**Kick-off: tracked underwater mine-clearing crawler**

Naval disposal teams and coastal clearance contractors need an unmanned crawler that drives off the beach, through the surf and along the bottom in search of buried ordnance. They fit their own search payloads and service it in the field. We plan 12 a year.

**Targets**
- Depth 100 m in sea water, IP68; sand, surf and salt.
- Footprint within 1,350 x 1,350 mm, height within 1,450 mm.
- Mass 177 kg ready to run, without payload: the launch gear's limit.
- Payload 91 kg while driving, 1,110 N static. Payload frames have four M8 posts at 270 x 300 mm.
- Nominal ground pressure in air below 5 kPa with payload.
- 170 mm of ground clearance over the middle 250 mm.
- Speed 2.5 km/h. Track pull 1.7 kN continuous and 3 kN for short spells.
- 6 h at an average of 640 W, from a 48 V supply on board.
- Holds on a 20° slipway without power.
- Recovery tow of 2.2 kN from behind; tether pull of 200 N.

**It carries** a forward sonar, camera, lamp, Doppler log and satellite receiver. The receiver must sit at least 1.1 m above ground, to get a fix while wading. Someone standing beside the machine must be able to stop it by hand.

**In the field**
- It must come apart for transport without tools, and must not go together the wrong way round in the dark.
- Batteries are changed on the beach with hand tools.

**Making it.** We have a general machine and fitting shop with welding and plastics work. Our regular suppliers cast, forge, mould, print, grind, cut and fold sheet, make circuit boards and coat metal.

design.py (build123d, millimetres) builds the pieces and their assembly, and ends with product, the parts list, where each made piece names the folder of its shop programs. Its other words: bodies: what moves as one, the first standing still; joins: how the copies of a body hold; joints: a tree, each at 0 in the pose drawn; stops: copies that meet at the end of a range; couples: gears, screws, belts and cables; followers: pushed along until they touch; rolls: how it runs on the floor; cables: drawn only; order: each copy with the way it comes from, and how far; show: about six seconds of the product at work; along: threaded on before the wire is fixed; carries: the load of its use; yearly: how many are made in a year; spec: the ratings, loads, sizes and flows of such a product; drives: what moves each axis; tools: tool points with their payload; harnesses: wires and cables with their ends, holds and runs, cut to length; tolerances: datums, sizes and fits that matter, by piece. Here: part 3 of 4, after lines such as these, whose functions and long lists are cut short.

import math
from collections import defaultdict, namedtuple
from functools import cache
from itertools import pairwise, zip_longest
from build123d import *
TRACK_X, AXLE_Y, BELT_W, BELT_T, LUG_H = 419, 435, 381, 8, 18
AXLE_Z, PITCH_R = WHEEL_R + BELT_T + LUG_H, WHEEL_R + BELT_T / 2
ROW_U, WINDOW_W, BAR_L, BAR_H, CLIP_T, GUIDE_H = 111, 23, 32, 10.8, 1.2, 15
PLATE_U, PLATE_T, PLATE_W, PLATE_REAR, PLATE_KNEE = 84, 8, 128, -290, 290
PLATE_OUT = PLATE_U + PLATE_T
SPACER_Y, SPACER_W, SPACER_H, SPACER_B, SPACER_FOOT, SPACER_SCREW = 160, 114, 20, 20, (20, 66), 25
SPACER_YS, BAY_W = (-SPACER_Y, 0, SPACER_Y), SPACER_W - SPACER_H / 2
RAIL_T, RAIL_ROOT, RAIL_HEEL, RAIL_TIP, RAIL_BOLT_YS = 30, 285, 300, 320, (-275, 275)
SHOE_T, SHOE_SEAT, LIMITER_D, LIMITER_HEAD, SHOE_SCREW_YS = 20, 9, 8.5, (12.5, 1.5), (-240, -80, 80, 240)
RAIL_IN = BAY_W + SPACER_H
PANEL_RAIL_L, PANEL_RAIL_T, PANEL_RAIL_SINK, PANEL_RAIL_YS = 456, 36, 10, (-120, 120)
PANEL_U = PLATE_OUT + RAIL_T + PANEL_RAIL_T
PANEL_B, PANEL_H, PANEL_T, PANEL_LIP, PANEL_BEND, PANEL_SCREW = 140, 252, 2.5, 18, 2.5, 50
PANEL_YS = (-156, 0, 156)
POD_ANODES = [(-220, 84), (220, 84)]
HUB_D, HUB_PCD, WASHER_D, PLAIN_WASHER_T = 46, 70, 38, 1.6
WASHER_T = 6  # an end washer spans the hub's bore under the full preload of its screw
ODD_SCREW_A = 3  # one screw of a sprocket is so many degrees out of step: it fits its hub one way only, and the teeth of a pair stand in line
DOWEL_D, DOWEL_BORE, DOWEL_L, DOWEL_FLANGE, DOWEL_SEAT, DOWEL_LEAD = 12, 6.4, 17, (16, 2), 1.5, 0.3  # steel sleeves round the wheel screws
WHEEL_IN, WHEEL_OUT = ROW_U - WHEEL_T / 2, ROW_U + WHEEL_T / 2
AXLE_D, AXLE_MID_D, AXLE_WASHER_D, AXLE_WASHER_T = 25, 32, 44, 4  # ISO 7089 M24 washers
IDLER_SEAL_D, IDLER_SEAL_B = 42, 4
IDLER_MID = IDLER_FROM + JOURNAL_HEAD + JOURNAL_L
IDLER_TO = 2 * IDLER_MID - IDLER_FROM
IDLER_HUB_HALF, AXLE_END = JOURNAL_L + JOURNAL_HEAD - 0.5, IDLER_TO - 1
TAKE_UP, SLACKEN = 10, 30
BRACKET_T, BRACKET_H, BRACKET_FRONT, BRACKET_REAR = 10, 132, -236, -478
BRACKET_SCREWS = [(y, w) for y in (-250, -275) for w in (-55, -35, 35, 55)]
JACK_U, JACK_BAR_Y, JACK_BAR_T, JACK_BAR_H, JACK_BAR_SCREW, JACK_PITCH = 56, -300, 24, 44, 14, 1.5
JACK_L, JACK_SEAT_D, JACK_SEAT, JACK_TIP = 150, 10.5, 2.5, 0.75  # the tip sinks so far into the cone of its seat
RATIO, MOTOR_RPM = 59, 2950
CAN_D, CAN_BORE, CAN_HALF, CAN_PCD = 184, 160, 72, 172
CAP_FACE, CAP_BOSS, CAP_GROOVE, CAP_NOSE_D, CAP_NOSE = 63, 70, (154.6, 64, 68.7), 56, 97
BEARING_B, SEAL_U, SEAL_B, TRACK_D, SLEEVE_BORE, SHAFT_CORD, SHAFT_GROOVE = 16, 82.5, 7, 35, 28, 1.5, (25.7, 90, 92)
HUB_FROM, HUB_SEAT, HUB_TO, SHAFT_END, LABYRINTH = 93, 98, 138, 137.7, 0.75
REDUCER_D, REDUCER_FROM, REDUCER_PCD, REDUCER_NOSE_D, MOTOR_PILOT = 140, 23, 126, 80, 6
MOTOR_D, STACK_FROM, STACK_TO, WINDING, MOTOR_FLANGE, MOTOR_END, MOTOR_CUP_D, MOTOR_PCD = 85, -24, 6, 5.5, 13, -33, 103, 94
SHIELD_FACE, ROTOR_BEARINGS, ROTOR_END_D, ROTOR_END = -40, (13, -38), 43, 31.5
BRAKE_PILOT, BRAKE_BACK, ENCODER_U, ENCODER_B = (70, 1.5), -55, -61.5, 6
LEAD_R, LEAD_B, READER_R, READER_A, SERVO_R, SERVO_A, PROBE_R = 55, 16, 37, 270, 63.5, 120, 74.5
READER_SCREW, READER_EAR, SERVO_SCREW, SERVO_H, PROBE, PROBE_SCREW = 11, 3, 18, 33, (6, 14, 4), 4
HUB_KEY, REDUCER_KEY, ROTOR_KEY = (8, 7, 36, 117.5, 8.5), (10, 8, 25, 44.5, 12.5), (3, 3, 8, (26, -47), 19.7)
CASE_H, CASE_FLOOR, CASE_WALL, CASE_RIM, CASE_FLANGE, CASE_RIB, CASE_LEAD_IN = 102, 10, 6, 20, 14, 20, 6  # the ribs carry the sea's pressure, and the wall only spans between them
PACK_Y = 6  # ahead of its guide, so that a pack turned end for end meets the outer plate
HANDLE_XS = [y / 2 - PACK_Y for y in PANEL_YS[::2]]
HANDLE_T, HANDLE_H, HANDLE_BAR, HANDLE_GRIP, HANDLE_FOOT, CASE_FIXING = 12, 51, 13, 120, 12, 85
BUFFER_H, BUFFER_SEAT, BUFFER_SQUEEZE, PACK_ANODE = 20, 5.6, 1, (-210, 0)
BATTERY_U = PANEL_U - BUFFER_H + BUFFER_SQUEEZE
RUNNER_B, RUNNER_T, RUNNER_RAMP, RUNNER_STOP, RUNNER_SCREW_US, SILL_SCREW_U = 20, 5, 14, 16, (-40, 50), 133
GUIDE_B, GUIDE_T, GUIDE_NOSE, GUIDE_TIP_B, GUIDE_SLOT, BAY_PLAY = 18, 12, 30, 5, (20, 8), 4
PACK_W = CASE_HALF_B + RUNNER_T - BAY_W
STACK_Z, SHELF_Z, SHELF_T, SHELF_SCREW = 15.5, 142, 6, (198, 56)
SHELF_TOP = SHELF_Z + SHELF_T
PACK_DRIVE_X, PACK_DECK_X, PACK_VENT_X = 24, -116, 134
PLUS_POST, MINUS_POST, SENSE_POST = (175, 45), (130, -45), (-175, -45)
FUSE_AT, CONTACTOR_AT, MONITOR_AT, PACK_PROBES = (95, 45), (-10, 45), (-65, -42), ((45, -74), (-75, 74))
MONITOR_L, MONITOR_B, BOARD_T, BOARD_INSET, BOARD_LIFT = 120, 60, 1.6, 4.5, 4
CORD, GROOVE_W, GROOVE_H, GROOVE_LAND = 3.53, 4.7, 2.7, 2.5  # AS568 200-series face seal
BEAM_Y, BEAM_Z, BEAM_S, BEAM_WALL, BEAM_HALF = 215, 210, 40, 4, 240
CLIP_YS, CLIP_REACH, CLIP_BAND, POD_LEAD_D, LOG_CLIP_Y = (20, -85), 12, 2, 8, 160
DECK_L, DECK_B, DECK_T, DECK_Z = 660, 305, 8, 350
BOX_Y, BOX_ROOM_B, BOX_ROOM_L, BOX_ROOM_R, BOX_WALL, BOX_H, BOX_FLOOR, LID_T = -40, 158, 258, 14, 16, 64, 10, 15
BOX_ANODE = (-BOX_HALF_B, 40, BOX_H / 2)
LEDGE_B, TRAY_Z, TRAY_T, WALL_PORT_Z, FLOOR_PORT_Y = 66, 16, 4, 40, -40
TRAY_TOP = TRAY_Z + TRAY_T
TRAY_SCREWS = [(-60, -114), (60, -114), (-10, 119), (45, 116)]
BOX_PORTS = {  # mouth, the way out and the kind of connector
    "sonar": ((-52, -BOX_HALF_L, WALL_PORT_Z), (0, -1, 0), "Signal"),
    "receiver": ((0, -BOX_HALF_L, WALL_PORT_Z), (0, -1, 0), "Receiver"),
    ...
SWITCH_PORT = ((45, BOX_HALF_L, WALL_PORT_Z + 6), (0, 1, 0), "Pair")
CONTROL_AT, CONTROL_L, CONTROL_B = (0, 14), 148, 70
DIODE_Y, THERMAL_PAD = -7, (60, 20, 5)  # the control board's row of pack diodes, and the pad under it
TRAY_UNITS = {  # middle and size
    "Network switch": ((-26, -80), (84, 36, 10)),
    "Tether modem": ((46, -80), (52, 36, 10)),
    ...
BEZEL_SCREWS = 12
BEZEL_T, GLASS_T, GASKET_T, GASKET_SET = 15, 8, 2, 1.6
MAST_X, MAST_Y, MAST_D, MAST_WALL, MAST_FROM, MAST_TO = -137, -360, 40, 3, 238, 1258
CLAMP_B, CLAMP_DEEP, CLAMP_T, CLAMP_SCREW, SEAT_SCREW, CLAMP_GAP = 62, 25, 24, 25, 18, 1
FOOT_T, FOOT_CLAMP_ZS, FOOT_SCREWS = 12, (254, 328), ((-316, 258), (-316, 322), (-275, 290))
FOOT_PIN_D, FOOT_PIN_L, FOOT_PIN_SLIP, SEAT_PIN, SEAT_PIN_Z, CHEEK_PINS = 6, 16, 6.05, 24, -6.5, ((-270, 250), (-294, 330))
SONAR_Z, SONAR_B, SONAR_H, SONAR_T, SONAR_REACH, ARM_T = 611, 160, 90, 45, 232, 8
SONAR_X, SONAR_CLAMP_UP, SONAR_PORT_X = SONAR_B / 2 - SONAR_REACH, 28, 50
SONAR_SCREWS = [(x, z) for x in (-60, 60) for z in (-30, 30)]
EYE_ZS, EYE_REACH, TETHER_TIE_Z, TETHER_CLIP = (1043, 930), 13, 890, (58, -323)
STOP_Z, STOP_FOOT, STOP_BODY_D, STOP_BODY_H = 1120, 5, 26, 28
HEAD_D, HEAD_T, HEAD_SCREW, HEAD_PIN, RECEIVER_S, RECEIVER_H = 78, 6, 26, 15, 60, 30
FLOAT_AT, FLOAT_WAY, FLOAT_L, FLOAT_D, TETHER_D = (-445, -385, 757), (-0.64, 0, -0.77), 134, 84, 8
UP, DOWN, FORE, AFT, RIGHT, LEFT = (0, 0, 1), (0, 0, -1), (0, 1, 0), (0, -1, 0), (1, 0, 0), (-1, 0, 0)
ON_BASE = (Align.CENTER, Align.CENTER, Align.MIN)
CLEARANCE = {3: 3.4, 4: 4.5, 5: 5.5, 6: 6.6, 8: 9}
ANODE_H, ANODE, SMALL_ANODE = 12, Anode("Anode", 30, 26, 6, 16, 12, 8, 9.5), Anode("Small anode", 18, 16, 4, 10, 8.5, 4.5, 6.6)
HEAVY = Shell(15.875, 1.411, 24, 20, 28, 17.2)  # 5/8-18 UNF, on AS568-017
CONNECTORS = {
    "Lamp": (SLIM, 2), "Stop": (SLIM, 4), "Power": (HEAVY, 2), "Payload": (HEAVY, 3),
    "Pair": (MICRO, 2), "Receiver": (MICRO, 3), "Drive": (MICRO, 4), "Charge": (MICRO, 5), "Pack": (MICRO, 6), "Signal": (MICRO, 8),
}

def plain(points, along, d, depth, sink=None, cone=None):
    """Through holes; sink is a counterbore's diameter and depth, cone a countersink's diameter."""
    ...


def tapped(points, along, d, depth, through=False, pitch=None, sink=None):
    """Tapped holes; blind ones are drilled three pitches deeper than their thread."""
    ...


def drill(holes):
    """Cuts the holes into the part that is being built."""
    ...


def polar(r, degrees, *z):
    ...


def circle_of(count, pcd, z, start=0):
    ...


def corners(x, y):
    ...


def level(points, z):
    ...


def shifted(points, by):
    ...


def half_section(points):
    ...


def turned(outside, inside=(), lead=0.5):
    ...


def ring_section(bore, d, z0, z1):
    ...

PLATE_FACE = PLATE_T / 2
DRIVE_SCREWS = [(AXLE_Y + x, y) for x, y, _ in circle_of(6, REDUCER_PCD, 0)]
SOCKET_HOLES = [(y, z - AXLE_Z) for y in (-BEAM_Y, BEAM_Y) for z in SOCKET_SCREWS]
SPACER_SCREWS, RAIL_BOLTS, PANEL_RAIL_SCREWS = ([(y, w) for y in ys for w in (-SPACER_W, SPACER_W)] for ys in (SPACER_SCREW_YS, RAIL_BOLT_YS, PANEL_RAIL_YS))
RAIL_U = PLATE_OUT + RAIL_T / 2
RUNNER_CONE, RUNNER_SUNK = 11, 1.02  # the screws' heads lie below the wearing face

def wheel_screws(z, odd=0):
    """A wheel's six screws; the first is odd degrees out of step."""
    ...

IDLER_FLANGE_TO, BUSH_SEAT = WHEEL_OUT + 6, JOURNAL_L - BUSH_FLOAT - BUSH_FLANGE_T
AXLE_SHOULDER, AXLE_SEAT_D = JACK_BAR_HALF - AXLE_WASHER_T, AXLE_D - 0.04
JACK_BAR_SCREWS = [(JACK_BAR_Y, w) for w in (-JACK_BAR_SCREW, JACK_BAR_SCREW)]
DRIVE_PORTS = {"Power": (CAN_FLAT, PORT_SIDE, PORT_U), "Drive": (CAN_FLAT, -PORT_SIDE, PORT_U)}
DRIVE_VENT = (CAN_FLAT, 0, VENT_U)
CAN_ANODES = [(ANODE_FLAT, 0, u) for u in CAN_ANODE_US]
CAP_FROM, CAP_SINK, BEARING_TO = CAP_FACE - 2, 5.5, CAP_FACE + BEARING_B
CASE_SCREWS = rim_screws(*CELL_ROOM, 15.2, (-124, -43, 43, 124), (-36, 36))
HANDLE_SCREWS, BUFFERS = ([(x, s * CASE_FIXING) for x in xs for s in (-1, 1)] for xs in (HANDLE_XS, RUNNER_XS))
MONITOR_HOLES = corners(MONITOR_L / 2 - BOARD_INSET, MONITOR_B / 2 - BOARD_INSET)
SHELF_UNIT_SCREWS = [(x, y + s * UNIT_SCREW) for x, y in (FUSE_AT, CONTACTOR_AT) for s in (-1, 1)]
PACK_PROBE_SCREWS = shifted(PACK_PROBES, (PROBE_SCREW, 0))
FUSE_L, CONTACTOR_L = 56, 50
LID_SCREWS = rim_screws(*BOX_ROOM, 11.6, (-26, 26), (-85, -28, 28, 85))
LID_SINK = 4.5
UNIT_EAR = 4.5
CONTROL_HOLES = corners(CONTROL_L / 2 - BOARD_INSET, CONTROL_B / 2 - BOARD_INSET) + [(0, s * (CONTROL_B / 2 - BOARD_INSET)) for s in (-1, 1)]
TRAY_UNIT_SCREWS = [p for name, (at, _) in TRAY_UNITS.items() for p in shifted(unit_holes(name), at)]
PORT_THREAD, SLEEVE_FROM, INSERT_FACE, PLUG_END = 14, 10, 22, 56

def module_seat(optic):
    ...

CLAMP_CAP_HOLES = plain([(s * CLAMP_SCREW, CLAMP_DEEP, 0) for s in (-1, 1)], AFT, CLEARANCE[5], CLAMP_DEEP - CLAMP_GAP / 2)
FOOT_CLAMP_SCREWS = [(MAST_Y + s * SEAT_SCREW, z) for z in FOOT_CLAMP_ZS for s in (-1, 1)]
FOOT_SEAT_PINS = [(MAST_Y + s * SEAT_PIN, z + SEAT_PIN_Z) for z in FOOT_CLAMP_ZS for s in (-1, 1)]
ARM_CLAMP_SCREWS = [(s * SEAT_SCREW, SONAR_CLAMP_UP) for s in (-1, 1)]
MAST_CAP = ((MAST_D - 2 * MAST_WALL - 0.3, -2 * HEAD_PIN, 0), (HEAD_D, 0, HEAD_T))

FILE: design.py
HEAD_SCREWS = circle_of(4, 2 * HEAD_SCREW, HEAD_T, 45)
MAST_CAP_HOLES = plain(HEAD_SCREWS, DOWN, CLEARANCE[4], HEAD_T) + tapped([(0, MAST_CAP[0][0] / 2, -HEAD_PIN)], AFT, 5, 15)


@cache
def make_mast_cap():
    with BuildPart() as cap:
        revolve(turned(MAST_CAP), Axis.Z)
        drill(MAST_CAP_HOLES)
    return cap.part


RECEIVER_HOLES = tapped(HEAD_SCREWS, UP, 4, 8)


@cache
def make_satellite_receiver():
    with BuildPart() as receiver:
        with BuildSketch(Plane.XY.offset(HEAD_T)):
            RectangleRounded(RECEIVER_S, RECEIVER_S, 10)
        extrude(amount=RECEIVER_H)
        fillet(receiver.edges().group_by(Axis.Z)[-1], 4)
        drill(RECEIVER_HOLES)
    return receiver.part


STOP_SCREWS = [(s * SEAT_SCREW, 0, STOP_FOOT) for s in (-1, 1)]


@cache
def make_stop_switch():
    """A latching mushroom button on the front of the mast, struck from behind or beside the tracks."""
    with BuildPart() as button:
        revolve(turned(((STOP_BODY_D, 0, STOP_BODY_H), (18, STOP_BODY_H, STOP_BODY_H + 6), (40, STOP_BODY_H + 6, STOP_BODY_H + 18)), lead=1.5), Axis.Z)
        with BuildSketch():
            RectangleRounded(2 * SEAT_SCREW + 14, STOP_BODY_D + 2, 6)
        extrude(amount=STOP_FOOT)
        drill(plain(STOP_SCREWS, DOWN, CLEARANCE[5], STOP_FOOT))
        with Locations(*[(x, y, STOP_BODY_H) for x, y, _ in STOP_SCREWS]):  # finger notches, through which the key passes
            Cylinder(5, 20, align=ON_BASE, mode=Mode.SUBTRACT)
    return button.part


@cache
def make_eye_bolt():
    with BuildPart() as bolt:
        revolve(turned(((6, -50, 0), (13, 0, 4))), Axis.Z)
        with Locations((0, 0, EYE_REACH)):
            Torus(9, 2.5, rotation=(90, 0, 0))
    return bolt.part


@cache
def make_float():
    with BuildPart() as bead:
        with BuildSketch(Plane.XZ):
            Ellipse(FLOAT_D / 2, FLOAT_L / 2)
            with Locations((TETHER_D / 2, 0)):
                Rectangle(FLOAT_D, FLOAT_L - 4, align=(Align.MIN, Align.CENTER), mode=Mode.INTERSECT)
        revolve(axis=Axis.Z)
    return bead.part


# Fasteners

HEADS = {  # diameter or width across flats, height, key
    "ISO4762": {3: (5.5, 3, 2.5), 4: (7, 4, 3), 5: (8.5, 5, 4), 6: (10, 6, 5), 8: (13, 8, 6)},
    "ISO7380": {4: (7.6, 2.2, 2.5), 5: (9.5, 2.75, 3), 6: (10.5, 3.3, 4), 8: (14, 4.4, 5)},
    "ISO4017": {10: (16, 6.4, 0)},
}
LOCK_NUTS = {6: (10, 5.2, 7), 8: (13, 6.8, 9.2), 10: (16, 8.4, 11.4)}  # ISO 7040: across flats, hexagon, height


@cache
def make_screw(standard, d, length):
    across, height, key = HEADS[standard][d]
    with BuildPart() as screw:
        Cylinder(d / 2, length, align=(Align.CENTER, Align.CENTER, Align.MAX))
        chamfer(screw.edges().sort_by(Axis.Z)[0], 0.1 * d)
        with BuildSketch():
            Circle(across / 2) if key else RegularPolygon(across / 2, 6, major_radius=False)
        extrude(amount=height)
        if key:
            fillet(screw.edges().sort_by(Axis.Z)[-1], 0.8 * height if standard == "ISO7380" else 0.1 * d)
            with BuildSketch(Plane.XY.offset(height)):
                RegularPolygon(key / 2, 6, major_radius=False)
            extrude(amount=-0.55 * height, mode=Mode.SUBTRACT)
    return screw.part


@cache
def make_countersunk_screw(length):
    with BuildPart() as screw:  # ISO 10642 M4
        revolve(half_section([(0, -length), (1.6, -length), (2, 0.4 - length), (2, -2.48), (4.48, 0), (0, 0)]), Axis.Z)
        with BuildSketch():
            RegularPolygon(1.25, 6, major_radius=False)
        extrude(amount=-1.5, mode=Mode.SUBTRACT)
    return screw.part


@cache
def make_lock_nut(d):
    across, hexagon, height = LOCK_NUTS[d]
    with BuildPart() as nut:
        with BuildSketch():
            RegularPolygon(across / 2, 6, major_radius=False)
        extrude(amount=hexagon)
        Cylinder(0.45 * across, height, align=ON_BASE)
        Hole(d / 2)
    return nut.part


@cache
def make_jam_nut():
    with BuildPart() as nut:  # ISO 4035 M10
        with BuildSketch():
            RegularPolygon(8, 6, major_radius=False)
        extrude(amount=5)
        Hole(5)
    return nut.part


@cache
def make_washer(d):
    with BuildPart() as washer:  # ISO 7089
        Cylinder(d, PLAIN_WASHER_T, align=ON_BASE)
        Hole(d / 2 + 0.2)
    return washer.part


@cache
def make_insert():
    with BuildPart() as insert:
        revolve(ring_section(5, 6, -8, 0), Axis.Z)
    return insert.part


@cache
def make_board_spacer():
    with BuildPart() as spacer:
        revolve(ring_section(3.2, 6, 0, BOARD_LIFT), Axis.Z)
    return spacer.part


# Where each copy sits, and the order in which it goes in

PLACES, BODIES, JOINS = defaultdict(list), defaultdict(list, frame=[]), []
JOINTS, COUPLES, FOLLOWERS, STOPS, DRIVES, HARNESSES = [], [], [], [], [], []
FLIP = Rot(180, 0, 0)
SIDES = {"left": -1, "right": 1}


def pose(at, z, x):
    return Plane(at, x_dir=x, z_dir=z).location


def point(frame, at):
    return [round(v, 2) for v in (frame * Pos(*at)).position]


def heading(frame, way):
    return [round(v, 4) for v in (frame * Pos(*way)).position - frame.position]


def spots(frame, points, turn=Location()):
    return [frame * Pos(*p) * turn for p in points]


def place(piece, at, body="frame"):
    PLACES[piece].append(at)
    BODIES[body].append(f"{piece}-{len(PLACES[piece])}")
    return BODIES[body][-1]


class Group:
    """A sub-assembly, step by step."""

    def __init__(self, name, body="frame"):
        self.name, self.body, self.steps = name, body, []

    def fit(self, piece, places, travel=0, way=None, body=None, unit=(), **words):
        """Copies come in along their own Z unless a way is given; unit lists the other parts of a bought unit."""
        several = isinstance(places, list)
        places = places if several else [places]
        names = [place(piece, at, body or self.body) for at in places] + [place(part, places[0], on) for part, on in unit]
        way_in = {"from": list(way or heading(places[0], UP if travel > 0 else DOWN)), "travel": abs(travel)} if travel else {}
        self.steps.append({"put": list(names), **way_in, **words})
        return names if several or unit else names[0]

    def seal(self, piece, at, travel):
        """A fitting that is screwed down on its O-ring."""
        heavy = HEAVY in CONNECTORS.get(piece.split()[0], ())
        self.fit("Power O-ring" if heavy else "Port O-ring", at, 5)
        return self.fit(piece, at, travel)

    def protect(self, anode, places, travel=25):
        self.fit(anode.name, places, travel)
        self.fit(f"Button screw M{anode.screw}x{anode.length}", [at * Pos(0, 0, anode.seat) for at in places], travel)

    def plug(self, bulkhead, sort="plug"):
        return self.fit(f"{bulkhead.split()[0]} {sort}", frame_of(bulkhead), 15)

    def screw_on_washers(self, screw, d, places, travel):
        self.fit(f"Washer M{d}", places, travel)
        self.fit(screw, [at * Pos(0, 0, PLAIN_WASHER_T) for at in places], travel)

    def take(self, group, way, travel):
        self.steps += [{"group": group.name, "steps": group.steps}, {"put": ["@" + group.name], "from": list(way), "travel": travel}]


def join(a, b, how):
    JOINS.append([a, b, how])


def hinge(name, on, moves, at, axis=LEFT, **words):
    JOINTS.append({"name": name, "type": "hinge", "on": on, "moves": moves, "at": list(at), "axis": list(axis), **words})


def end(copy, by, frame, at, out, row=None, **words):
    return {"on": copy, "by": by, "at": point(frame, at), "out": heading(frame, out), **({"row": heading(frame, row)} if row else {}), **words}


def frame_of(copy):
    piece, _, number = copy.rpartition("-")
    return PLACES[piece][int(number) - 1]


def pigtail(bulkhead, count, r=2.5):
    """The wires that a bulkhead connector comes with, on its dry side."""
    at = frame_of(bulkhead)
    return end(bulkhead, "lead", at, (0, 0, -PORT_THREAD), DOWN, pins={str(k + 1): point(at, p) for k, p in enumerate(circle_of(count, 2 * r, -PORT_THREAD))})


def moulded(plug, **words):
    return end(plug, "mould", frame_of(plug), (0, 0, PLUG_END), UP, **words)


def harness(name, ends, runs, after=None, covers=(), **words):
    """Each run lists ends, holds and points in turn; the free lengths are set in between."""
    lengths, laid = iter(FREE_LENGTHS.get(name) or FREE_LENGTHS.get(name.partition(" ")[2], ())), []
    for run, cover in zip_longest(runs, covers):
        via = []
        for k, item in enumerate(run):
            via += [item, next(lengths, 0)] if isinstance(item, str) and k < len(run) - 1 else [item if isinstance(item, str) else list(item)]
        laid.append({"via": via, "cover": cover} if cover else via)
    HARNESSES.append({"name": name, "ends": ends, "runs": laid, **({"after": after} if after else {}), **words})


def loom(name, a, b, wires, after, via=(), cover=None, holds=None):
    """Single wires (net, size and colour, amps), pin to pin from a to b."""
    harness(name, {"a": a, "b": b}, [["a", *via, "b"]], after, [cover], holds=holds or {}, wires=[[net, f"a.{k}", f"b.{k}", size, amps] for k, (net, size, amps) in enumerate(wires, 1)])


def wet_cable(name, a, b, kind, d, cores, via, holds=None, after=None, sleeved=()):
    """sleeved: the two holds between which it wears a sleeve against chafing."""
    way = ["a", *via, "b"]
    runs = [way[start : stop + 1] for start, stop in pairwise(map(way.index, ("a", *sleeved, "b")))]
    cable = {"kind": kind, "d": d, "from": "a", "to": "b", "cores": [[net, str(k), str(k), size.split()[-1], amps] for k, (net, size, amps) in enumerate(cores, 1)]}
    harness(name, {"a": a, "b": b}, runs, after, [None, "sleeve"] if sleeved else (), holds=holds or {}, cables=[cable])

def cable_clip(group, seat, along, piece="Cable clip"):
    """Screws a clip on, and gives it as a hold."""
    clip = group.fit(piece, seat, 10)
    group.fit("Button screw M4x10", seat * Pos(0, CLIP_REACH, CLIP_BAND), 20)
    return {"clip": {"by": clip, "at": point(seat, (0, 0, CLIP_BAND + POD_LEAD_D / 2)), "along": list(along)}}


def dab(copy, at, along):
    """A dab of silicone as a hold, in the copy's own coordinates."""
    return {"dab": {"by": "glue", "on": copy, "at": point(frame_of(copy), at), "along": heading(frame_of(copy), along)}}


def wires(size, amps, *nets):
    colours = ("red", "black", "white", "blue", "yellow", "green", "orange", "brown")
    return [(net, f"{size} {colour}", amps) for net, colour in zip(nets, colours)]


def pack_wires(plus="+48V", tag=""):
    signals = (("ENABLE", "white"), ("VMON" + tag, "blue"), ("NTC" + tag, "yellow"), ("ON", "green"))
    return wires("AWG18 PTFE", 7, plus, "GND") + [(net, "AWG22 PTFE " + colour, 0.01) for net, colour in signals]


DRIVE_AMPS = 20
DRIVE_SUPPLY = wires("AWG10 silicone", DRIVE_AMPS, "DRIVE", "GND")
DRIVE_SIGNALS = [(net, "AWG26 PTFE " + colour, 0.05) for net, colour in (("CANH", "yellow"), ("CANL", "green"), ("RELEASE", "white"), ("GND", "black"))]
ETHERNET = wires("AWG28 PTFE", 0.15, "DA+", "DA-", "DB+", "DB-", "DC+", "DC-", "DD+", "DD-")
LAMP_WIRES = wires("AWG22 PTFE", 0.45, "LAMP+", "LAMP-")
RECEIVER_WIRES = wires("AWG26 PTFE", 0.1, "+5V", "GND", "GNSS_TX")
STOP_WIRES = wires("AWG26 PTFE", 0.01, "LOOP", "GND", "TRIP", "GND")
TETHER_PAIR = wires("AWG24 PTFE", 0.05, "LINE+", "LINE-")
FREE_LENGTHS = {  # of each harness, stretch by stretch; one entry serves both sides where they are alike
    "pack pigtail": (55,), "drive pigtail": (45,), "sonar pigtail": (50,), "camera pigtail": (37,), "log pigtail": (40,), "tether pigtail": (55,),
    "modem network": (55,), "computer network": (125, 85), "payload data pigtail": (120, 145), "switch supply": (95,), "converter supply": (43,),
    "payload pigtail": (47,), "stop pigtail": (135,), "main switch lead": (105,), "charge pigtail": (100,), "box probe": (85,), "computer loom": (40,),
    "gyro lead": (100,), "receiver pigtail": (145,), "lamp pigtail": (95,), "camera lead": (110, 295), "lamp lead": (105, 385), "log lead": (165, 385),
    "sonar lead": (325,), "receiver lead": (225, 315, 315, 235), "stop lead": (125, 255, 255, 315), "tether": (92, 205, 160, 248, 140), "motor phases": (90,), "brake lead": (115,),
    "encoder lead": (105, 70), "left drive probe": (65, 100), "left drive supply": (140,), "left drive signals": (115, 65), "cell lead": (43,), "fuse link": (44,),
    "pack output": (305, 350), "monitor feed": (65,), "monitor output": (330,), "contactor coil": (65,), "pack probe 1": (80,), "pack probe 2": (130,),
    "drive lead": (425,), "left signal lead": (465, 165), "power lead": (225, 115), "right drive probe": (125, 100), "right drive supply": (115, 105),
    "right drive signals": (80, 135), "right signal lead": (450, 165),
}


def leak_probe(group, at, travel, glued_to=None):
    """Lays a probe where water would gather, and gives the end of its lead."""
    probe = group.fit("Leak probe", at, travel)
    if glued_to:
        join(probe, glued_to, "glue")
    return end(probe, "lead", at, (0, PROBE_SCREW, PROBE[2]), UP, RIGHT, pitch=1.2)


def leak_wires(net="LEAK"):
    return wires("AWG28 PTFE", 0.001, net, "GND")


def bearing(group, kind, at, shaft, body, travel):
    """Pressed on its shaft by the inner ring; the outer ring slides into its seat later."""
    _, inner = group.fit(kind + " bearing outer", at, travel, unit=[(kind + " bearing inner", body)])
    join(inner, shaft, "press")


def motor_unit(side, at, lowest):
    """Motor, brake, encoder and servo drive, wired on the bench. Gives the group and the servo drive."""
    rotor, inward = side + " rotor", heading(at, DOWN)
    motor, spindle = Group(side + " motor"), Group(side + " rotor set")
    reducer_key, brake_key = (at * pose((ROTOR_KEY[4], 0, z), RIGHT, UP) for z in ROTOR_KEY[3])
    shaft = spindle.fit("Rotor shaft", at, body=rotor)
    magnets = spindle.fit("Rotor", at, -75, body=rotor)
    for z, travel in zip(ROTOR_BEARINGS, (25, -35)):
        bearing(spindle, "Rotor", at * Pos(0, 0, z), shaft, rotor, travel)
    spindle.fit("Rotor key", [reducer_key, brake_key], 10, body=rotor)
    housing = motor.fit("Motor housing", at)
    stator = motor.fit("Stator", at, -50)
    join(stator, housing, "glue")
    join(magnets, shaft, "glue")
    motor.take(spindle, inward, 90)
    motor.fit("Motor shield", at, -35)
    brake, _ = motor.fit("Brake body", at, -30, unit=[("Brake hub", rotor)])
    motor.fit("Cap screw M4x30", spots(at, circle_of(4, MOTOR_PCD, BRAKE_BACK, 45), FLIP), 35)
    ring, reader = motor.fit("Encoder ring", at, -15, body=rotor), at * Rot(0, 0, READER_A) * Pos(READER_R, 0, BRAKE_BACK) * FLIP
    join(ring, shaft, "glue")
    encoder = motor.fit("Encoder reader", reader, 15)
    motor.fit("Cap screw M3x8", spots(reader, [(0, t * READER_SCREW, READER_EAR) for t in (-1, 1)]), 20)
    foot = at * Rot(0, 0, SERVO_A) * Pos(SERVO_R, 0, MOTOR_FLANGE) * FLIP
    servo = motor.fit("Servo drive", foot, 70)
    probe = leak_probe(motor, at * Rot(0, 0, lowest) * Pos(PROBE_R, 0, MOTOR_FLANGE) * FLIP, 70, housing)
    mounted = motor.fit("Cap screw M3x10", spots(foot, [(0, t * SERVO_SCREW, 4) for t in (-1, 1)]), 70)[0]

    def socket(by, z):
        return end(servo, by, foot, (0, -14.5, z), AFT, RIGHT)

    def on_cup(degrees, z):
        return dab(housing, polar(MOTOR_CUP_D / 2 + 1.5, degrees, z), polar(1, degrees - 90, 0))

    phases = end(stator, "lead", at, (-LEAD_R, 0, STACK_FROM - WINDING), DOWN, FORE, pitch=5)
    loom(f"{side} motor phases", phases, end(servo, "ferrule", foot, (0, -8, SERVO_H), UP, RIGHT, pitch=6.5), wires("AWG12 silicone", DRIVE_AMPS * 0.8, "U", "V", "W"), mounted, [point(at, polar(64, 155, -52))])
    loom(f"{side} brake lead", end(brake, "lead", at, polar(MOTOR_CUP_D / 2, 210, -47), polar(1, 210, 0), UP, pitch=1.4), socket("JST PH 2", 28),
         wires("AWG24 PTFE", 0.25, "BRAKE+", "BRAKE-"), mounted, [point(at, polar(70, 195, -28))], "twisted")
    loom(f"{side} encoder lead", end(encoder, "lead", reader, (6.5, 0, 2), RIGHT, FORE, pitch=1), socket("JST GH 6", 20),
         wires("AWG28 PTFE", 0.1, "+5V", "GND", "CLK+", "CLK-", "DAT+", "DAT-"), mounted, [point(at, polar(62, 245, -38)), "dab"], "twisted", on_cup(195, -8))
    loom(f"{side} drive probe", probe, socket("JST GH 2", 13), leak_wires(), mounted, [point(at, polar(57, lowest - 25, -2)), "dab"], "twisted", on_cup(225, 2))
    DRIVES.append({"joint": side + " drive", "by": [stator, magnets], "rated": 145, "peak": 250, "speed": 6 * MOTOR_RPM / RATIO, "brake": True})
    return motor, servo


def drive_unit(side, s):
    """The sealed drive, stacked on its outer cap. Gives the group and the penetrators of its power and signal leads."""
    middle = (s * TRACK_X, AXLE_Y, AXLE_Z)
    at, keyed, inward = pose(middle, (s, 0, 0), AFT), pose(middle, (s, 0, 0), DOWN), (-s, 0, 0)
    wheels, rotor = side + " sprockets", side + " rotor"
    clocked, lowest = (at * Rot(0, 0, 120), 330) if s > 0 else (at, 270)  # so that either servo drive stands high and dry
    unit, spindle, can, lid = (Group(f"{side} {name}") for name in ("drive", "shaft set", "can", "inner cap"))

    def closed_cap(group, frame):
        cap = group.fit("Drive cap", frame)
        group.fit("Cap O-ring", frame * Pos(0, 0, sum(CAP_GROOVE[1:]) / 2), -15)
        for u in (SEAL_U, SEAL_U + SEAL_B):
            join(group.fit("Shaft seal", frame * Pos(0, 0, u), 20), cap, "press")

    def journal(group, frame):
        bearing(group, "Shaft", frame * Pos(0, 0, CAP_FACE), shaft, wheels, 80)
        group.fit("Shaft O-ring", frame * Pos(0, 0, sum(SHAFT_GROOVE[1:]) / 2), 50, body=wheels)
        group.fit("Seal sleeve", frame, 65, body=wheels)

    closed_cap(unit, at)
    closed_cap(lid, at * FLIP)
    shaft = spindle.fit("Drive shaft", keyed, body=wheels)
    journal(spindle, at)
    spindle.fit("Reducer key", keyed * pose((REDUCER_KEY[4], 0, REDUCER_KEY[3]), RIGHT, UP), 15, body=wheels)
    unit.take(spindle, inward, 80)
    _, carrier, eccentric = unit.fit("Reducer ring", clocked, -205, unit=[("Reducer carrier", wheels), ("Reducer eccentric", rotor)])
    PLACES["Reducer carrier"][-1] = keyed
    motor, servo = motor_unit(side, clocked, lowest)
    unit.take(motor, inward, 175)
    unit.fit("Cap screw M6x60", spots(at, circle_of(6, REDUCER_PCD, MOTOR_FLANGE, 30), FLIP), 140)
    journal(unit, at * FLIP)

    tube = can.fit("Drive housing", at)
    power, signal = (can.seal(kind + " penetrator", at * pose(mouth, RIGHT, UP), 20) for kind, mouth in DRIVE_PORTS.items())
    can.seal("Test plug", at * pose(DRIVE_VENT, RIGHT, UP), 15)
    can.protect(SMALL_ANODE, [at * pose(seat, RIGHT, UP) for seat in CAN_ANODES])
    unit.take(can, inward, 215)
    unit.fit("Cap screw M5x16", spots(at, circle_of(6, CAN_PCD, PLATE_U - CAP_SINK, 30)), 25)
    unit.take(lid, inward, 80)
    unit.fit("Cap screw M5x16", spots(at * FLIP, circle_of(6, CAN_PCD, PLATE_U - CAP_SINK, 30)), 25)

    foot, wired, servo_a = frame_of(servo), "@" + can.name, -s * SERVO_A
    on_wall = dab(tube, polar(CAN_BORE / 2 - 1.5, servo_a / 2, -12), polar(1, servo_a / 2 - 90 * s, 0))
    way = [point(at, polar(66, degrees, z)) for degrees, z in (((-25, -44), (-120, -54)) if s > 0 else ((45, -48), (80, -52)))]
    held = dab(tube, polar(CAN_BORE / 2 - 6, -70, -42), polar(1, -160, 0)) if s > 0 else {}  # the longer way round
    loom(f"{side} drive supply", pigtail(power, 2, 3), end(servo, "ferrule", foot, (0, 8, SERVO_H), UP, RIGHT, pitch=8), DRIVE_SUPPLY, wired, [way[0], *held, way[1]], holds=held)
    loom(f"{side} drive signals", pigtail(signal, 4, 1), end(servo, "JST GH 4", foot, (0, 14.5, 24), FORE, RIGHT), DRIVE_SIGNALS, wired, ["dab"], "twisted", on_wall)

    hinge(side + " drive", "frame", wheels, middle)
    hinge(side + " rotor", "frame", rotor, middle)
    COUPLES.append({"follows": side + " rotor", "drive": side + " drive", "ratio": -RATIO, "between": [eccentric, carrier], "unit": True})
    return unit, power, signal


def battery(side, s):
    """One housed pack. Gives the group and its connectors to the drive and to the deck."""
    at, outward = pose((s * (TRACK_X + BATTERY_U), PACK_Y, AXLE_Z + PACK_W), (-s, 0, 0), FORE), (s, 0, 0)
    shelf, lid = at * Pos(0, 0, SHELF_TOP), at * Pos(0, 0, 2 * CASE_H)
    pack, cover = Group(side + " battery"), Group(side + " battery lid")
    pack.fit("Battery case", at)
    pack.fit("Cell pad", at * Pos(0, 0, CASE_FLOOR), 100)
    cells = pack.fit("Cell stack", at, 100)
    pack.fit("Battery shelf", at * Pos(0, 0, SHELF_Z), 30)
    pack.fit("Cap screw M5x16", spots(shelf, corners(*SHELF_SCREW)), 25)
    probes = [leak_probe(pack, seat, 10) for seat in spots(shelf, PACK_PROBES, Rot(0, 0, 90))]
    fuse = pack.fit("Pack fuse", shelf * Pos(*FUSE_AT), 20)
    contactor = pack.fit("Contactor", shelf * Pos(*CONTACTOR_AT), 20)
    pack.fit("Cap screw M3x10", spots(shelf, level(SHELF_UNIT_SCREWS, 4) + level(PACK_PROBE_SCREWS, PROBE[2])), 45)
    pack.fit("Board spacer", spots(shelf * Pos(*MONITOR_AT), MONITOR_HOLES), 10)
    board = pack.fit("Monitor board", shelf * Pos(*MONITOR_AT, BOARD_LIFT), 30)
    wired = pack.fit("Cap screw M3x12", spots(shelf * Pos(*MONITOR_AT), level(MONITOR_HOLES, BOARD_LIFT + BOARD_T)), 30)[0]
    pack.fit("Battery O-ring", at * Pos(0, 0, CASE_H - GROOVE_H + CORD / 2), 90)
    cover.fit("Battery lid", lid * FLIP)
    to_drive = cover.seal("Power bulkhead", lid * Pos(PACK_DRIVE_X, 0) * Rot(0, 0, 180), 20)
    to_deck = cover.seal("Pack bulkhead", lid * Pos(PACK_DECK_X, 0), 20)
    cover.seal("Relief valve", lid * Pos(PACK_VENT_X, 0), 15)
    pack.take(cover, (-s, 0, 0), 100)
    pack.fit("Cap screw M5x25", spots(at, level(CASE_SCREWS, CASE_H + CASE_FLANGE)), 120)
    for face in (lid, at * FLIP):
        pack.protect(ANODE, spots(face, [PACK_ANODE]))
    pack.fit("Battery handle", [at * pose((x, 0, 0), LEFT, FORE) for x in HANDLE_XS], 10, outward)
    pack.fit("Cap screw M5x25", spots(at * FLIP, level(HANDLE_SCREWS, HANDLE_FOOT)), 60)
    pack.fit("Buffer", spots(at * FLIP, BUFFERS), 10)
    pack.fit("Cap screw M5x16", spots(at * FLIP, level(BUFFERS, BUFFER_SEAT)), 35)

    def terminal(copy, by, middle, reach):
        return end(copy, by, shelf, (middle[0] + reach, middle[1], 9), RIGHT if reach > 0 else LEFT)

    def over_shelf(*points):
        return [point(shelf, p) for p in points]

    heavy = "AWG10 silicone"
    loom(f"{side} cell lead", terminal(cells, "lead", PLUS_POST, -6), terminal(fuse, "ferrule", FUSE_AT, FUSE_L / 2), wires(heavy, DRIVE_AMPS, "BAT"), wired)
    loom(f"{side} fuse link", terminal(fuse, "ferrule", FUSE_AT, -FUSE_L / 2), terminal(contactor, "ferrule", CONTACTOR_AT, CONTACTOR_L / 2), wires(heavy, DRIVE_AMPS, "FUSED"), wired)
    harness(  # the lid's leads lie in loops, so that it can stand beside the case while they are connected
        f"{side} pack output",
        {"plus": terminal(contactor, "ferrule", CONTACTOR_AT, -CONTACTOR_L / 2), "minus": terminal(cells, "ferrule", MINUS_POST, -6), "port": pigtail(to_drive, 2, 3)},
        [
            ["plus", *over_shelf((-100, 60, 6), (-135, 38, 5), (-100, 14, 5), (-15, 3, 8)), "port"],
            ["minus", *over_shelf((80, -48, 10), (95, -62, 28), (155, -58, 28), (172, -25, 14), (140, 2, 6), (65, 0, 8)), "port"],
        ],
        wired,
        wires=[["DRIVE", "plus.1", "port.1", heavy + " red", DRIVE_AMPS], ["GND", "minus.1", "port.2", heavy + " black", DRIVE_AMPS]],
    )
    loom(f"{side} monitor feed", end(cells, "lead", shelf, (SENSE_POST[0] + 6, SENSE_POST[1], 9), RIGHT, FORE, pitch=2), {"board": board, "ref": "J1"}, [pack_wires("BAT")[k] for k in (0, 1, 4)], wired)
    loom(f"{side} monitor output", {"board": board, "ref": "J2", "fitted_in_place": True}, pigtail(to_deck, 6, 1.8), pack_wires(), wired, over_shelf((-62, 5, 36), (-85, 55, 30), (-160, 50, 22), (-160, 8, 16)), "ties")
    loom(f"{side} contactor coil", {"board": board, "ref": "J3"}, end(contactor, "lead", shelf, (CONTACTOR_AT[0], CONTACTOR_AT[1] - 13, 26), AFT, RIGHT, pitch=1.5), wires("AWG24 PTFE", 0.05, "AUX", "COIL", "PRE"), wired)
    for k, probe in enumerate(probes, 1):
        loom(f"{side} pack probe {k}", probe, {"board": board, "ref": f"J{3 + k}", "keyed": "either serves"}, leak_wires("NTC"), wired, cover="twisted")
    return pack, to_drive, to_deck


def tensioner(side, s):
    """The idler axle in its slotted brackets, with the jack screws."""
    x, slide = s * TRACK_X, side + " tension"
    group = Group(side + " tensioner")
    group.fit("Jack bar", pose((x, JACK_BAR_Y, AXLE_Z), FORE, RIGHT))
    jacks, tip = [], AXLE_MID_D / 2 - JACK_SEAT - JACK_TIP - AXLE_Y
    for name, u in (("inner", -JACK_U), ("outer", JACK_U)):
        jack, seat = Group(f"{side} {name} jack"), (x + s * u, JACK_BAR_Y + JACK_BAR_T / 2, AXLE_Z)
        jacks.append(jack.fit("Jack screw", pose((seat[0], tip + JACK_L, AXLE_Z), FORE, RIGHT), body=jack.name))
        nut = jack.fit("Jam nut", pose(seat, FORE, RIGHT), -JACK_L)
        group.take(jack, FORE, JACK_L)
        turns = [-360 * SLACKEN / JACK_PITCH, 360 * TAKE_UP / JACK_PITCH]  # the axle's slot; backed off further, the screw comes right out
        JOINTS.append({"name": jack.name, "type": "screw", "on": "frame", "moves": jack.name, "at": list(seat), "axis": list(AFT), "pitch": JACK_PITCH, "range": turns, "holds_by": [nut, jacks[-1]]})
    axle = group.fit("Idler axle", pose((x, -AXLE_Y, AXLE_Z), RIGHT, FORE), 60, AFT, side + " axle")
    for t in (-1, 1):
        washer = group.fit("Washer M24", pose((x + t * AXLE_SHOULDER, -AXLE_Y, AXLE_Z), (t, 0, 0), FORE), 75, body=side + " axle")
        bracket = group.fit("Idler bracket", pose((x + t * (PLATE_U - BRACKET_T / 2), 0, AXLE_Z), RIGHT, FORE), 70 * t)
        group.fit("Button screw M8x25", [pose((x + t * PLATE_U, y, AXLE_Z + w), (t, 0, 0), FORE) for y, w in JACK_BAR_SCREWS], 30)
    JOINTS.append({  # the axle's end screws are eased before it is moved
        "name": slide, "type": "slide", "on": "frame", "moves": side + " axle", "at": [x, -AXLE_Y, AXLE_Z], "axis": list(FORE), "range": [-TAKE_UP, SLACKEN], "holds_by": [washer, bracket],
    })
    STOPS.extend({"joint": slide, "at": at, "between": [axle, bracket]} for at in (-TAKE_UP, SLACKEN))
    FOLLOWERS.append({"joint": slide, "between": [axle, *jacks], "pushed": True})  # the screws push it aft; the belt, and once slack a hand, brings it back
    return group


def pod(side, s):
    """One track pod. Gives the group, its outer sprocket, and the penetrator and the plug whose leads go to the deck."""
    group, wheels = Group(side + " pod"), side + " sprockets"
    outward, inward = (s, 0, 0), (-s, 0, 0)

    def on_face(u, points):
        return [pose((s * (TRACK_X + u), y, AXLE_Z + w), outward if u > 0 else inward, FORE) for y, w in points]

    def upright(u, z=RIGHT):
        return pose((s * (TRACK_X + u), 0, AXLE_Z), z, FORE)

    def along_plate(u, t, w):
        """X along the pod, Y away from the axles' level, Z away from the plate."""
        return pose((s * (TRACK_X + u), 0, AXLE_Z + w), (s * t, 0, 0), (0, s * t * w, 0))

    def rails(t):
        way = (s * t, 0, 0)
        for piece, w in (("Lower rail", -SPACER_W), ("Upper rail", SPACER_W)):
            rail, at = Group(f"{side} {'outer' if t > 0 else 'inner'} {piece.lower()}"), along_plate(t * RAIL_U, t, w)
            shoe = at * Pos(0, -SPACER_W, ROW_U - RAIL_U)
            rail.fit("Rail carrier", at)
            rail.fit(piece, shoe, 10, heading(at, FORE))
            seats = spots(shoe, [(y, RAIL_IN + SHOE_SEAT) for y in SHOE_SCREW_YS], Rot(-90, 0, 0))
            rail.fit("Rail limiter", seats, 40)
            rail.fit("Button screw M6x20", [seat * Pos(0, 0, LIMITER_HEAD[1]) for seat in seats], 50)
            group.take(rail, way, 40)
        group.fit("Button screw M6x50", on_face(t * (PLATE_OUT + RAIL_T), SPACER_SCREWS + RAIL_BOLTS), 55)
        for w in (-SPACER_W, SPACER_W):
            group.fit("Lock nut M6", [at * FLIP for at in on_face(t * PLATE_U, [(y, w) for y in RAIL_BOLT_YS])], path=[[-20 * s * t, 0, 0], [0, 0, w]])

    def plate_screws(t):
        group.screw_on_washers("Button screw M8x20", 8, on_face(t * PLATE_OUT, DRIVE_SCREWS), 50)
        group.fit("Button screw M6x16", on_face(t * PLATE_OUT, BRACKET_SCREWS), 25)

    inner_plate = group.fit("Inner plate", upright(-PLATE_U - PLATE_FACE))
    join(group.fit("Edge trim", frame_of(inner_plate), 30, AFT), inner_plate, "glue")
    for piece, y in (("Rear socket", -BEAM_Y), ("Bridge socket", BEAM_Y)):
        group.fit(piece, pose((s * (TRACK_X - PLATE_OUT), y, 0), (0, s, 0), inward), 20, inward)
    group.fit("Button screw M8x20", [at * FLIP for at in on_face(-PLATE_U, SOCKET_HOLES)], 25)
    spacers = {(y, w): pose((s * TRACK_X, y, AXLE_Z + w), UP if w < 0 else DOWN, outward) for w in (-SPACER_W, SPACER_W) for y in SPACER_YS}
    group.fit("Frame spacer", list(spacers.values()), 20, outward)
    rails(-1)
    group.protect(ANODE, on_face(-PLATE_OUT, POD_ANODES), 40)
    drive, drive_power, drive_signal = drive_unit(side, s)
    group.take(drive, outward, 70)
    group.take(tensioner(side, s), AFT, 80)
    plate_screws(-1)
    group.fit("Outer plate", upright(PLATE_U + PLATE_FACE), 60, outward)
    plate_screws(1)
    rails(1)
    group.fit("Panel rail", [along_plate(PLATE_OUT + RAIL_T, 1, w) for w in (-SPACER_W, SPACER_W)], 20)
    group.fit("Cap screw M8x40", on_face(PANEL_U - PANEL_RAIL_SINK, PANEL_RAIL_SCREWS), 55)
    for (y, w), at in spacers.items():
        top = at * Pos(0, 0, SPACER_H / 2)
        if y:
            group.fit("Battery runner", top * Rot(90, 0, 0), 250, outward)
            group.fit("Countersunk screw M4x12", spots(top, [(u, 0, RUNNER_T - RUNNER_SUNK) for u in (*RUNNER_SCREW_US, SILL_SCREW_U)]), 20)
        elif w < 0:
            group.fit("Battery guide", top, 230, outward)
            group.fit("Countersunk screw M4x20", spots(top, [(u, 0, GUIDE_T - RUNNER_SUNK) for u in RUNNER_SCREW_US]), 25)

    def bolt_wheel(wheel, at, odd=0):
        places = spots(at, wheel_screws(DOWEL_L, odd))
        wheel.fit("Wheel sleeve", places, 25)
        wheel.fit("Button screw M6x25", [place * Pos(0, 0, DOWEL_FLANGE[1]) for place in places], 30)

    def hang(wheel, at, body):
        group.take(wheel, heading(at, UP), 60)
        group.fit("End washer", at, 10, body=body)
        group.fit("Button screw M8x20", at * Pos(0, 0, WASHER_T), 25, body=body)

    rows, sprockets = {"inner": inward, "outer": outward}, {}
    for name, way in rows.items():
        front, wheel = pose((s * TRACK_X, AXLE_Y, AXLE_Z), way, DOWN), Group(f"{side} {name} sprocket", wheels)
        group.fit("Hub key", front * pose((HUB_KEY[4], 0, HUB_KEY[3]), RIGHT, UP), 15, body=wheels)
        wheel.fit("Sprocket hub", front)
        sprockets[name] = wheel.fit("Sprocket", front * Pos(0, 0, ROW_U), 40)
        bolt_wheel(wheel, front * Pos(0, 0, WHEEL_IN - DOWEL_SEAT), ODD_SCREW_A)
        hang(wheel, front * Pos(0, 0, HUB_TO), wheels)

    # Without the idlers the belt hangs slack and goes on from the side. They then pass its guide lugs with the axle slid forward.
    belt = group.fit("Belt", Pos(s * TRACK_X, 0, AXLE_Z), BELT_W, outward)
    for name, way in rows.items():
        rear, idler = pose((s * TRACK_X, -AXLE_Y, AXLE_Z), way, DOWN), Group(f"{side} {name} idler", f"{side} {name} idler")
        group.fit("Washer M24", rear * Pos(0, 0, PLATE_U), 60, body=side + " axle")
        hub = idler.fit("Idler hub", rear)
        for at in (rear * Pos(0, 0, IDLER_MID), rear * Pos(0, 0, IDLER_MID) * FLIP):
            join(idler.fit("Idler bush", at * Pos(0, 0, BUSH_SEAT), 30), hub, "press")
            join(idler.fit("Idler seal", at * Pos(0, 0, IDLER_HUB_HALF - IDLER_SEAL_B), 10), hub, "press")
            idler.fit("Idler sleeve", at, 30, body=side + " axle")
        disc = idler.fit("Idler disc", rear * Pos(0, 0, ROW_U) * FLIP, 45)
        bolt_wheel(idler, rear * Pos(0, 0, WHEEL_OUT) * FLIP)
        hang(idler, rear * Pos(0, 0, IDLER_TO), side + " axle")
        hinge(idler.name, side + " axle", idler.body, point(rear, (0, 0, ROW_U)))
        COUPLES.append({"follows": idler.name, "drive": side + " drive", "between": [disc, sprockets[name]], "belt": belt})

    pack, pack_power, pack_deck = battery(side, s)
    group.take(pack, outward, 240)
    group.fit("Side panel", on_face(PANEL_U, [(y, 0) for y in PANEL_YS]), 20)
    group.fit("Button screw M5x12", on_face(PANEL_U + PANEL_T, [p for y in PANEL_YS for p in shifted(corners(PANEL_SCREW, SPACER_W), (y, 0))]), 30)
    # The drive's leads go in with it and hang out of the inner plate's window, where both of the pack's sockets are in the open.
    power_plug, deck_plug = group.plug(pack_power), group.plug(pack_deck)
    way = [(s * (TRACK_X + u), y, AXLE_Z + s * w) for u, y, w in ((-73, 225, -12), (-73, 152, -10), (-150, 118, -10), (-205, 75, -6), (-165, PACK_Y + PACK_DRIVE_X, 0))]
    wet_cable(f"{side} drive lead", moulded(drive_power), moulded(power_plug), "2x6 red PUR cable", 11, DRIVE_SUPPLY, way, after="@" + drive.name)
    return group, sprockets["outer"], drive_signal, deck_plug


def deck_box():
    """The electronics box. Gives the group and its bulkhead connectors by name."""
    at, group = Pos(0, BOX_Y, DECK_Z), Group("deck box")
    tray = at * Pos(0, 0, TRAY_TOP)
    box = group.fit("Deck box", at)
    ports = {name: group.seal(kind + " bulkhead", at * pose(mouth, out, FORE if out == DOWN else UP), 20) for name, (mouth, out, kind) in BOX_PORTS.items()}
    switch = group.seal("Main switch", at * pose(*SWITCH_PORT[:2], UP), 20)
    group.protect(ANODE, [at * pose(BOX_ANODE, LEFT, UP)])
    probe = leak_probe(group, at * Pos(0, FLOOR_PORT_Y, BOX_FLOOR), 60, box)
    plate = group.fit("Board tray", at * Pos(0, 0, TRAY_Z), 60)
    group.fit("Button screw M4x10", spots(tray, TRAY_SCREWS), 60)
    units = {name: group.fit(name, tray * Pos(*middle), 60) for name, (middle, _) in TRAY_UNITS.items()}
    group.fit("Cap screw M3x8", spots(tray, level(TRAY_UNIT_SCREWS, UNIT_EAR)), 60)
    join(group.fit("Thermal pad", tray * Pos(*CONTROL_AT) * Pos(0, DIODE_Y), 60), plate, "glue")  # by its own adhesive face
    group.fit("Board spacer", spots(tray * Pos(*CONTROL_AT), CONTROL_HOLES), 60)
    board = group.fit("Control board", tray * Pos(*CONTROL_AT, BOARD_LIFT), 60)
    wired = group.fit("Cap screw M3x10", spots(tray * Pos(*CONTROL_AT), level(CONTROL_HOLES, BOARD_LIFT + BOARD_T)), 60)[0]
    group.fit("Box O-ring", at * Pos(0, 0, BOX_H - GROOVE_H + CORD / 2), 10)
    group.fit("Box lid", at * Pos(0, 0, BOX_H), 20)
    group.fit("Button screw M4x20", spots(at, level(LID_SCREWS, BOX_H + LID_T)), 25)
    group.seal("Test plug", at * Pos(0, 0, BOX_H + LID_T), 15)

    def socket(name, by, x, y, **words):
        return end(units[name], by, frame_of(units[name]), (x, y, TRAY_UNITS[name][1][2]), UP, RIGHT, **words)

    def header(ref):
        return {"board": board, "ref": ref, "keyed": "label and lead length", "fitted_in_place": True}

    def on_wall(z, along):
        return dab(box, (1.6 - BOX_ROOM_B / 2, 25, z), along)

    def network(x, y):
        return socket("Network switch", "JST GH 8", x, y, keyed="any port serves")

    for side, pack, drive in (("left", "J1", "J6"), ("right", "J2", "J7")):
        tag = "_" + side[0].upper()
        loom(f"{side} pack pigtail", pigtail(ports[side + " pack"], 6, 1.8), header(pack), pack_wires("PACK" + tag, tag), wired)
        loom(f"{side} drive pigtail", pigtail(ports[side + " drive"], 4, 1), header(drive), DRIVE_SIGNALS, wired, cover="twisted")
    for name, x, y in (("sonar", -24, -9), ("camera", -24, 9), ("log", 8, -9)):
        loom(f"{name} pigtail", pigtail(ports[name], 8, 1.3), network(x, y), ETHERNET, wired, cover="twisted")
    loom("tether pigtail", pigtail(ports["tether"], 2, 1), socket("Tether modem", "JST PH 2", 6, -6), TETHER_PAIR, wired, cover="twisted")
    loom("modem network", network(24, -9), socket("Tether modem", "JST GH 8", -12, 7), ETHERNET, wired, cover="twisted")
    loom("computer network", network(-8, 9), socket("Computer", "JST GH 8", 10, -8), ETHERNET, wired, ["dab"], "twisted", on_wall(49, FORE))
    loom("payload data pigtail", pigtail(ports["payload data"], 8, 1.3), network(-8, -9), ETHERNET, wired, ["dab", point(at, (-55, -60, 58))], "twisted", on_wall(57, AFT))
    loom("switch supply", header("J3"), socket("Network switch", "JST XH 2", 24, 9), wires("AWG22 PTFE", 1.3, "POE", "GND"), wired)
    loom("converter supply", header("J4"), socket("Converter", "ferrule", 0, -18, pitch=7), wires("AWG18 PTFE", 5.6, "CONV", "GND") + [("REMOTE", "AWG22 PTFE white", 0.01)], wired)
    loom("payload pigtail", pigtail(ports["payload"], 2), socket("Converter", "ferrule", 0, 8, pitch=7), wires("AWG16 PTFE", 10.4, "+24V", "0V"), wired)
    loom("stop pigtail", pigtail(ports["stop"], 4, 1), header("J5"), STOP_WIRES, wired, [point(at, (-70, -66, 54))], "twisted")
    loom("main switch lead", pigtail(switch, 3, 1), header("J11"), wires("AWG26 PTFE", 0.01, "ON", "GND", "WAKE"), wired, [point(at, (58, 85, 52))])
    loom("charge pigtail", pigtail(ports["charge"], 5, 1.8), header("J12"), [*pack_wires("PACK_L")[:2], ("DOCK", *pack_wires()[-1][1:]), *pack_wires("PACK_R")[1::-1]], wired, [point(at, (-35, 4, 52))])
    loom("box probe", probe, header("J13"), leak_wires(), wired, cover="twisted")
    loom("computer loom", header("J8"), socket("Computer", "JST PH 8", 0, -20), wires("AWG26 PTFE", 0.4, "PC", "GND", "CANH", "CANL", "MCU_TX", "MCU_RX", "GNSS_TX", "GND"), wired, cover="twisted")
    loom("gyro lead", socket("Computer", "JST GH 6", 6, 14), socket("Inertial unit", "JST GH 6", -8, 0), wires("AWG28 PTFE", 0.3, "+5V", "GND", "TX+", "TX-", "RX+", "RX-"), wired, [point(at, (0, 80, 56))], "twisted")
    loom("receiver pigtail", pigtail(ports["receiver"], 3, 1), header("J9"), RECEIVER_WIRES, wired, [point(at, (16, -70, 56))])
    loom("lamp pigtail", pigtail(ports["lamp"], 2, 1), header("J10"), LAMP_WIRES, wired)
    return group, ports


def optic_unit(name, optic, module):
    """Camera or lamp in its housing. Gives the group, the module and the penetrator."""
    at, group = pose(optic.at, FORE, RIGHT), Group(name.lower())
    group.fit(name + " housing", at)
    gland = group.seal("Penetrator", at * Pos(0, 0, optic.outside[0][1]) * FLIP, 15)
    group.protect(SMALL_ANODE, spots(at, [optic.anode], FLIP))
    inside = group.fit(module, at * Pos(0, 0, module_seat(optic)), 110)
    group.fit("Cap screw M3x10", spots(at, circle_of(2, optic.module_pcd, module_seat(optic) + 4)), 40)
    squeeze = (GASKET_T - GASKET_SET) / 2
    group.fit(name + " gasket", at * Pos(0, 0, -squeeze), 10)
    group.fit(name + " window", at * Pos(0, 0, GASKET_SET), 10)
    group.fit(name + " gasket", at * Pos(0, 0, GASKET_SET + GLASS_T - squeeze), 10)
    group.fit(name + " bezel", at, 20)
    screws, step = spots(at, circle_of(BEZEL_SCREWS, optic.pcd, BEZEL_T - LID_SINK, 90)), BEZEL_SCREWS // optic.bright
    group.fit("Cap screw M4x16", screws[::step], 25)
    group.fit("Black screw", [screw for k, screw in enumerate(screws) if k % step], 25)
    return group, inside, gland

def mast_clamp(z, out):
    """Two halves round the mast and their screws, which come from the side called out."""
    at = Pos(MAST_X, MAST_Y, z) * Rot(0, 0, math.degrees(math.atan2(-out[0], out[1])))
    return at * Rot(0, 0, 180), at, spots(at, [hole.at for hole in CLAMP_CAP_HOLES], Rot(-90, 0, 0))


def mast():
    group, head, arm, stop = Group("mast"), Group("masthead"), Group("sonar set"), Group("stop set")
    top = Pos(MAST_X, MAST_Y, MAST_TO)
    clamps = [mast_clamp(z, LEFT) for z in FOOT_CLAMP_ZS]
    foot = group.fit("Mast foot", pose((MAST_X + CLAMP_DEEP + FOOT_T / 2, 0, 0), RIGHT, FORE))
    for points, t, turn in ((FOOT_SEAT_PINS, -1, FLIP), (CHEEK_PINS, 1, Location())):
        for pin in group.fit("Dowel pin", spots(frame_of(foot), level(points, t * (FOOT_T - FOOT_PIN_L) / 2), turn), 15):
            join(pin, foot, "press")
    halves = group.fit("Clamp seat", [seat for seat, _, _ in clamps], 10, LEFT)
    group.fit("Button screw M5x20", spots(frame_of(foot), level(FOOT_CLAMP_SCREWS, FOOT_T / 2)), 25)
    tube = group.fit("Mast", Pos(MAST_X, MAST_Y, 0), 40, LEFT)
    halves += group.fit("Clamp cap", [cap for _, cap, _ in clamps], 30, LEFT)
    group.fit("Cap screw M5x35", [at for _, _, screws in clamps for at in screws], 40)

    plate = pose((MAST_X, MAST_Y + CLAMP_DEEP + ARM_T, SONAR_Z), AFT, RIGHT)
    seat, cap, screws = mast_clamp(SONAR_Z + SONAR_CLAMP_UP, AFT)
    arm.fit("Sonar bracket", plate)
    arm.fit("Sonar", plate * Pos(SONAR_X, 0), -10)
    arm.fit("Button screw M5x16", spots(plate * Pos(SONAR_X, 0, ARM_T), SONAR_SCREWS), 20)
    halves.append(arm.fit("Clamp seat", seat, 10, AFT))
    arm.fit("Button screw M5x16", spots(plate, ARM_CLAMP_SCREWS, FLIP), 20)
    group.take(arm, FORE, 30)
    halves.append(group.fit("Clamp cap", cap, 30, AFT))
    group.fit("Cap screw M5x35", screws, 40)

    seat, cap, screws = mast_clamp(STOP_Z, AFT)
    button = pose((MAST_X, MAST_Y + CLAMP_DEEP, STOP_Z), FORE, RIGHT)
    halves.append(stop.fit("Clamp seat", seat))
    stop.fit("Stop switch", button, 10)
    stop.fit("Button screw M5x12", spots(button, STOP_SCREWS), 60)
    group.take(stop, FORE, 30)
    halves.append(group.fit("Clamp cap", cap, 30, AFT))
    group.fit("Cap screw M5x35", screws, 40)
    for half in halves:
        join(half, tube, "clamp")

    group.fit("Eye bolt", [pose((MAST_X - MAST_D / 2, MAST_Y, z), LEFT, UP) for z in EYE_ZS], 55)
    group.fit("Lock nut M6", [pose((MAST_X + MAST_D / 2, MAST_Y, z), RIGHT, UP) for z in EYE_ZS], 15)
    head.fit("Mast cap", top)
    head.fit("Satellite receiver", top, 10)
    head.fit("Cap screw M4x12", spots(top, [(x, y, 0) for x, y, _ in HEAD_SCREWS], FLIP), 45)
    group.take(head, UP, 40)
    group.fit("Button screw M5x16", top * pose((0, MAST_D / 2, -HEAD_PIN), FORE, RIGHT), 20)
    return group
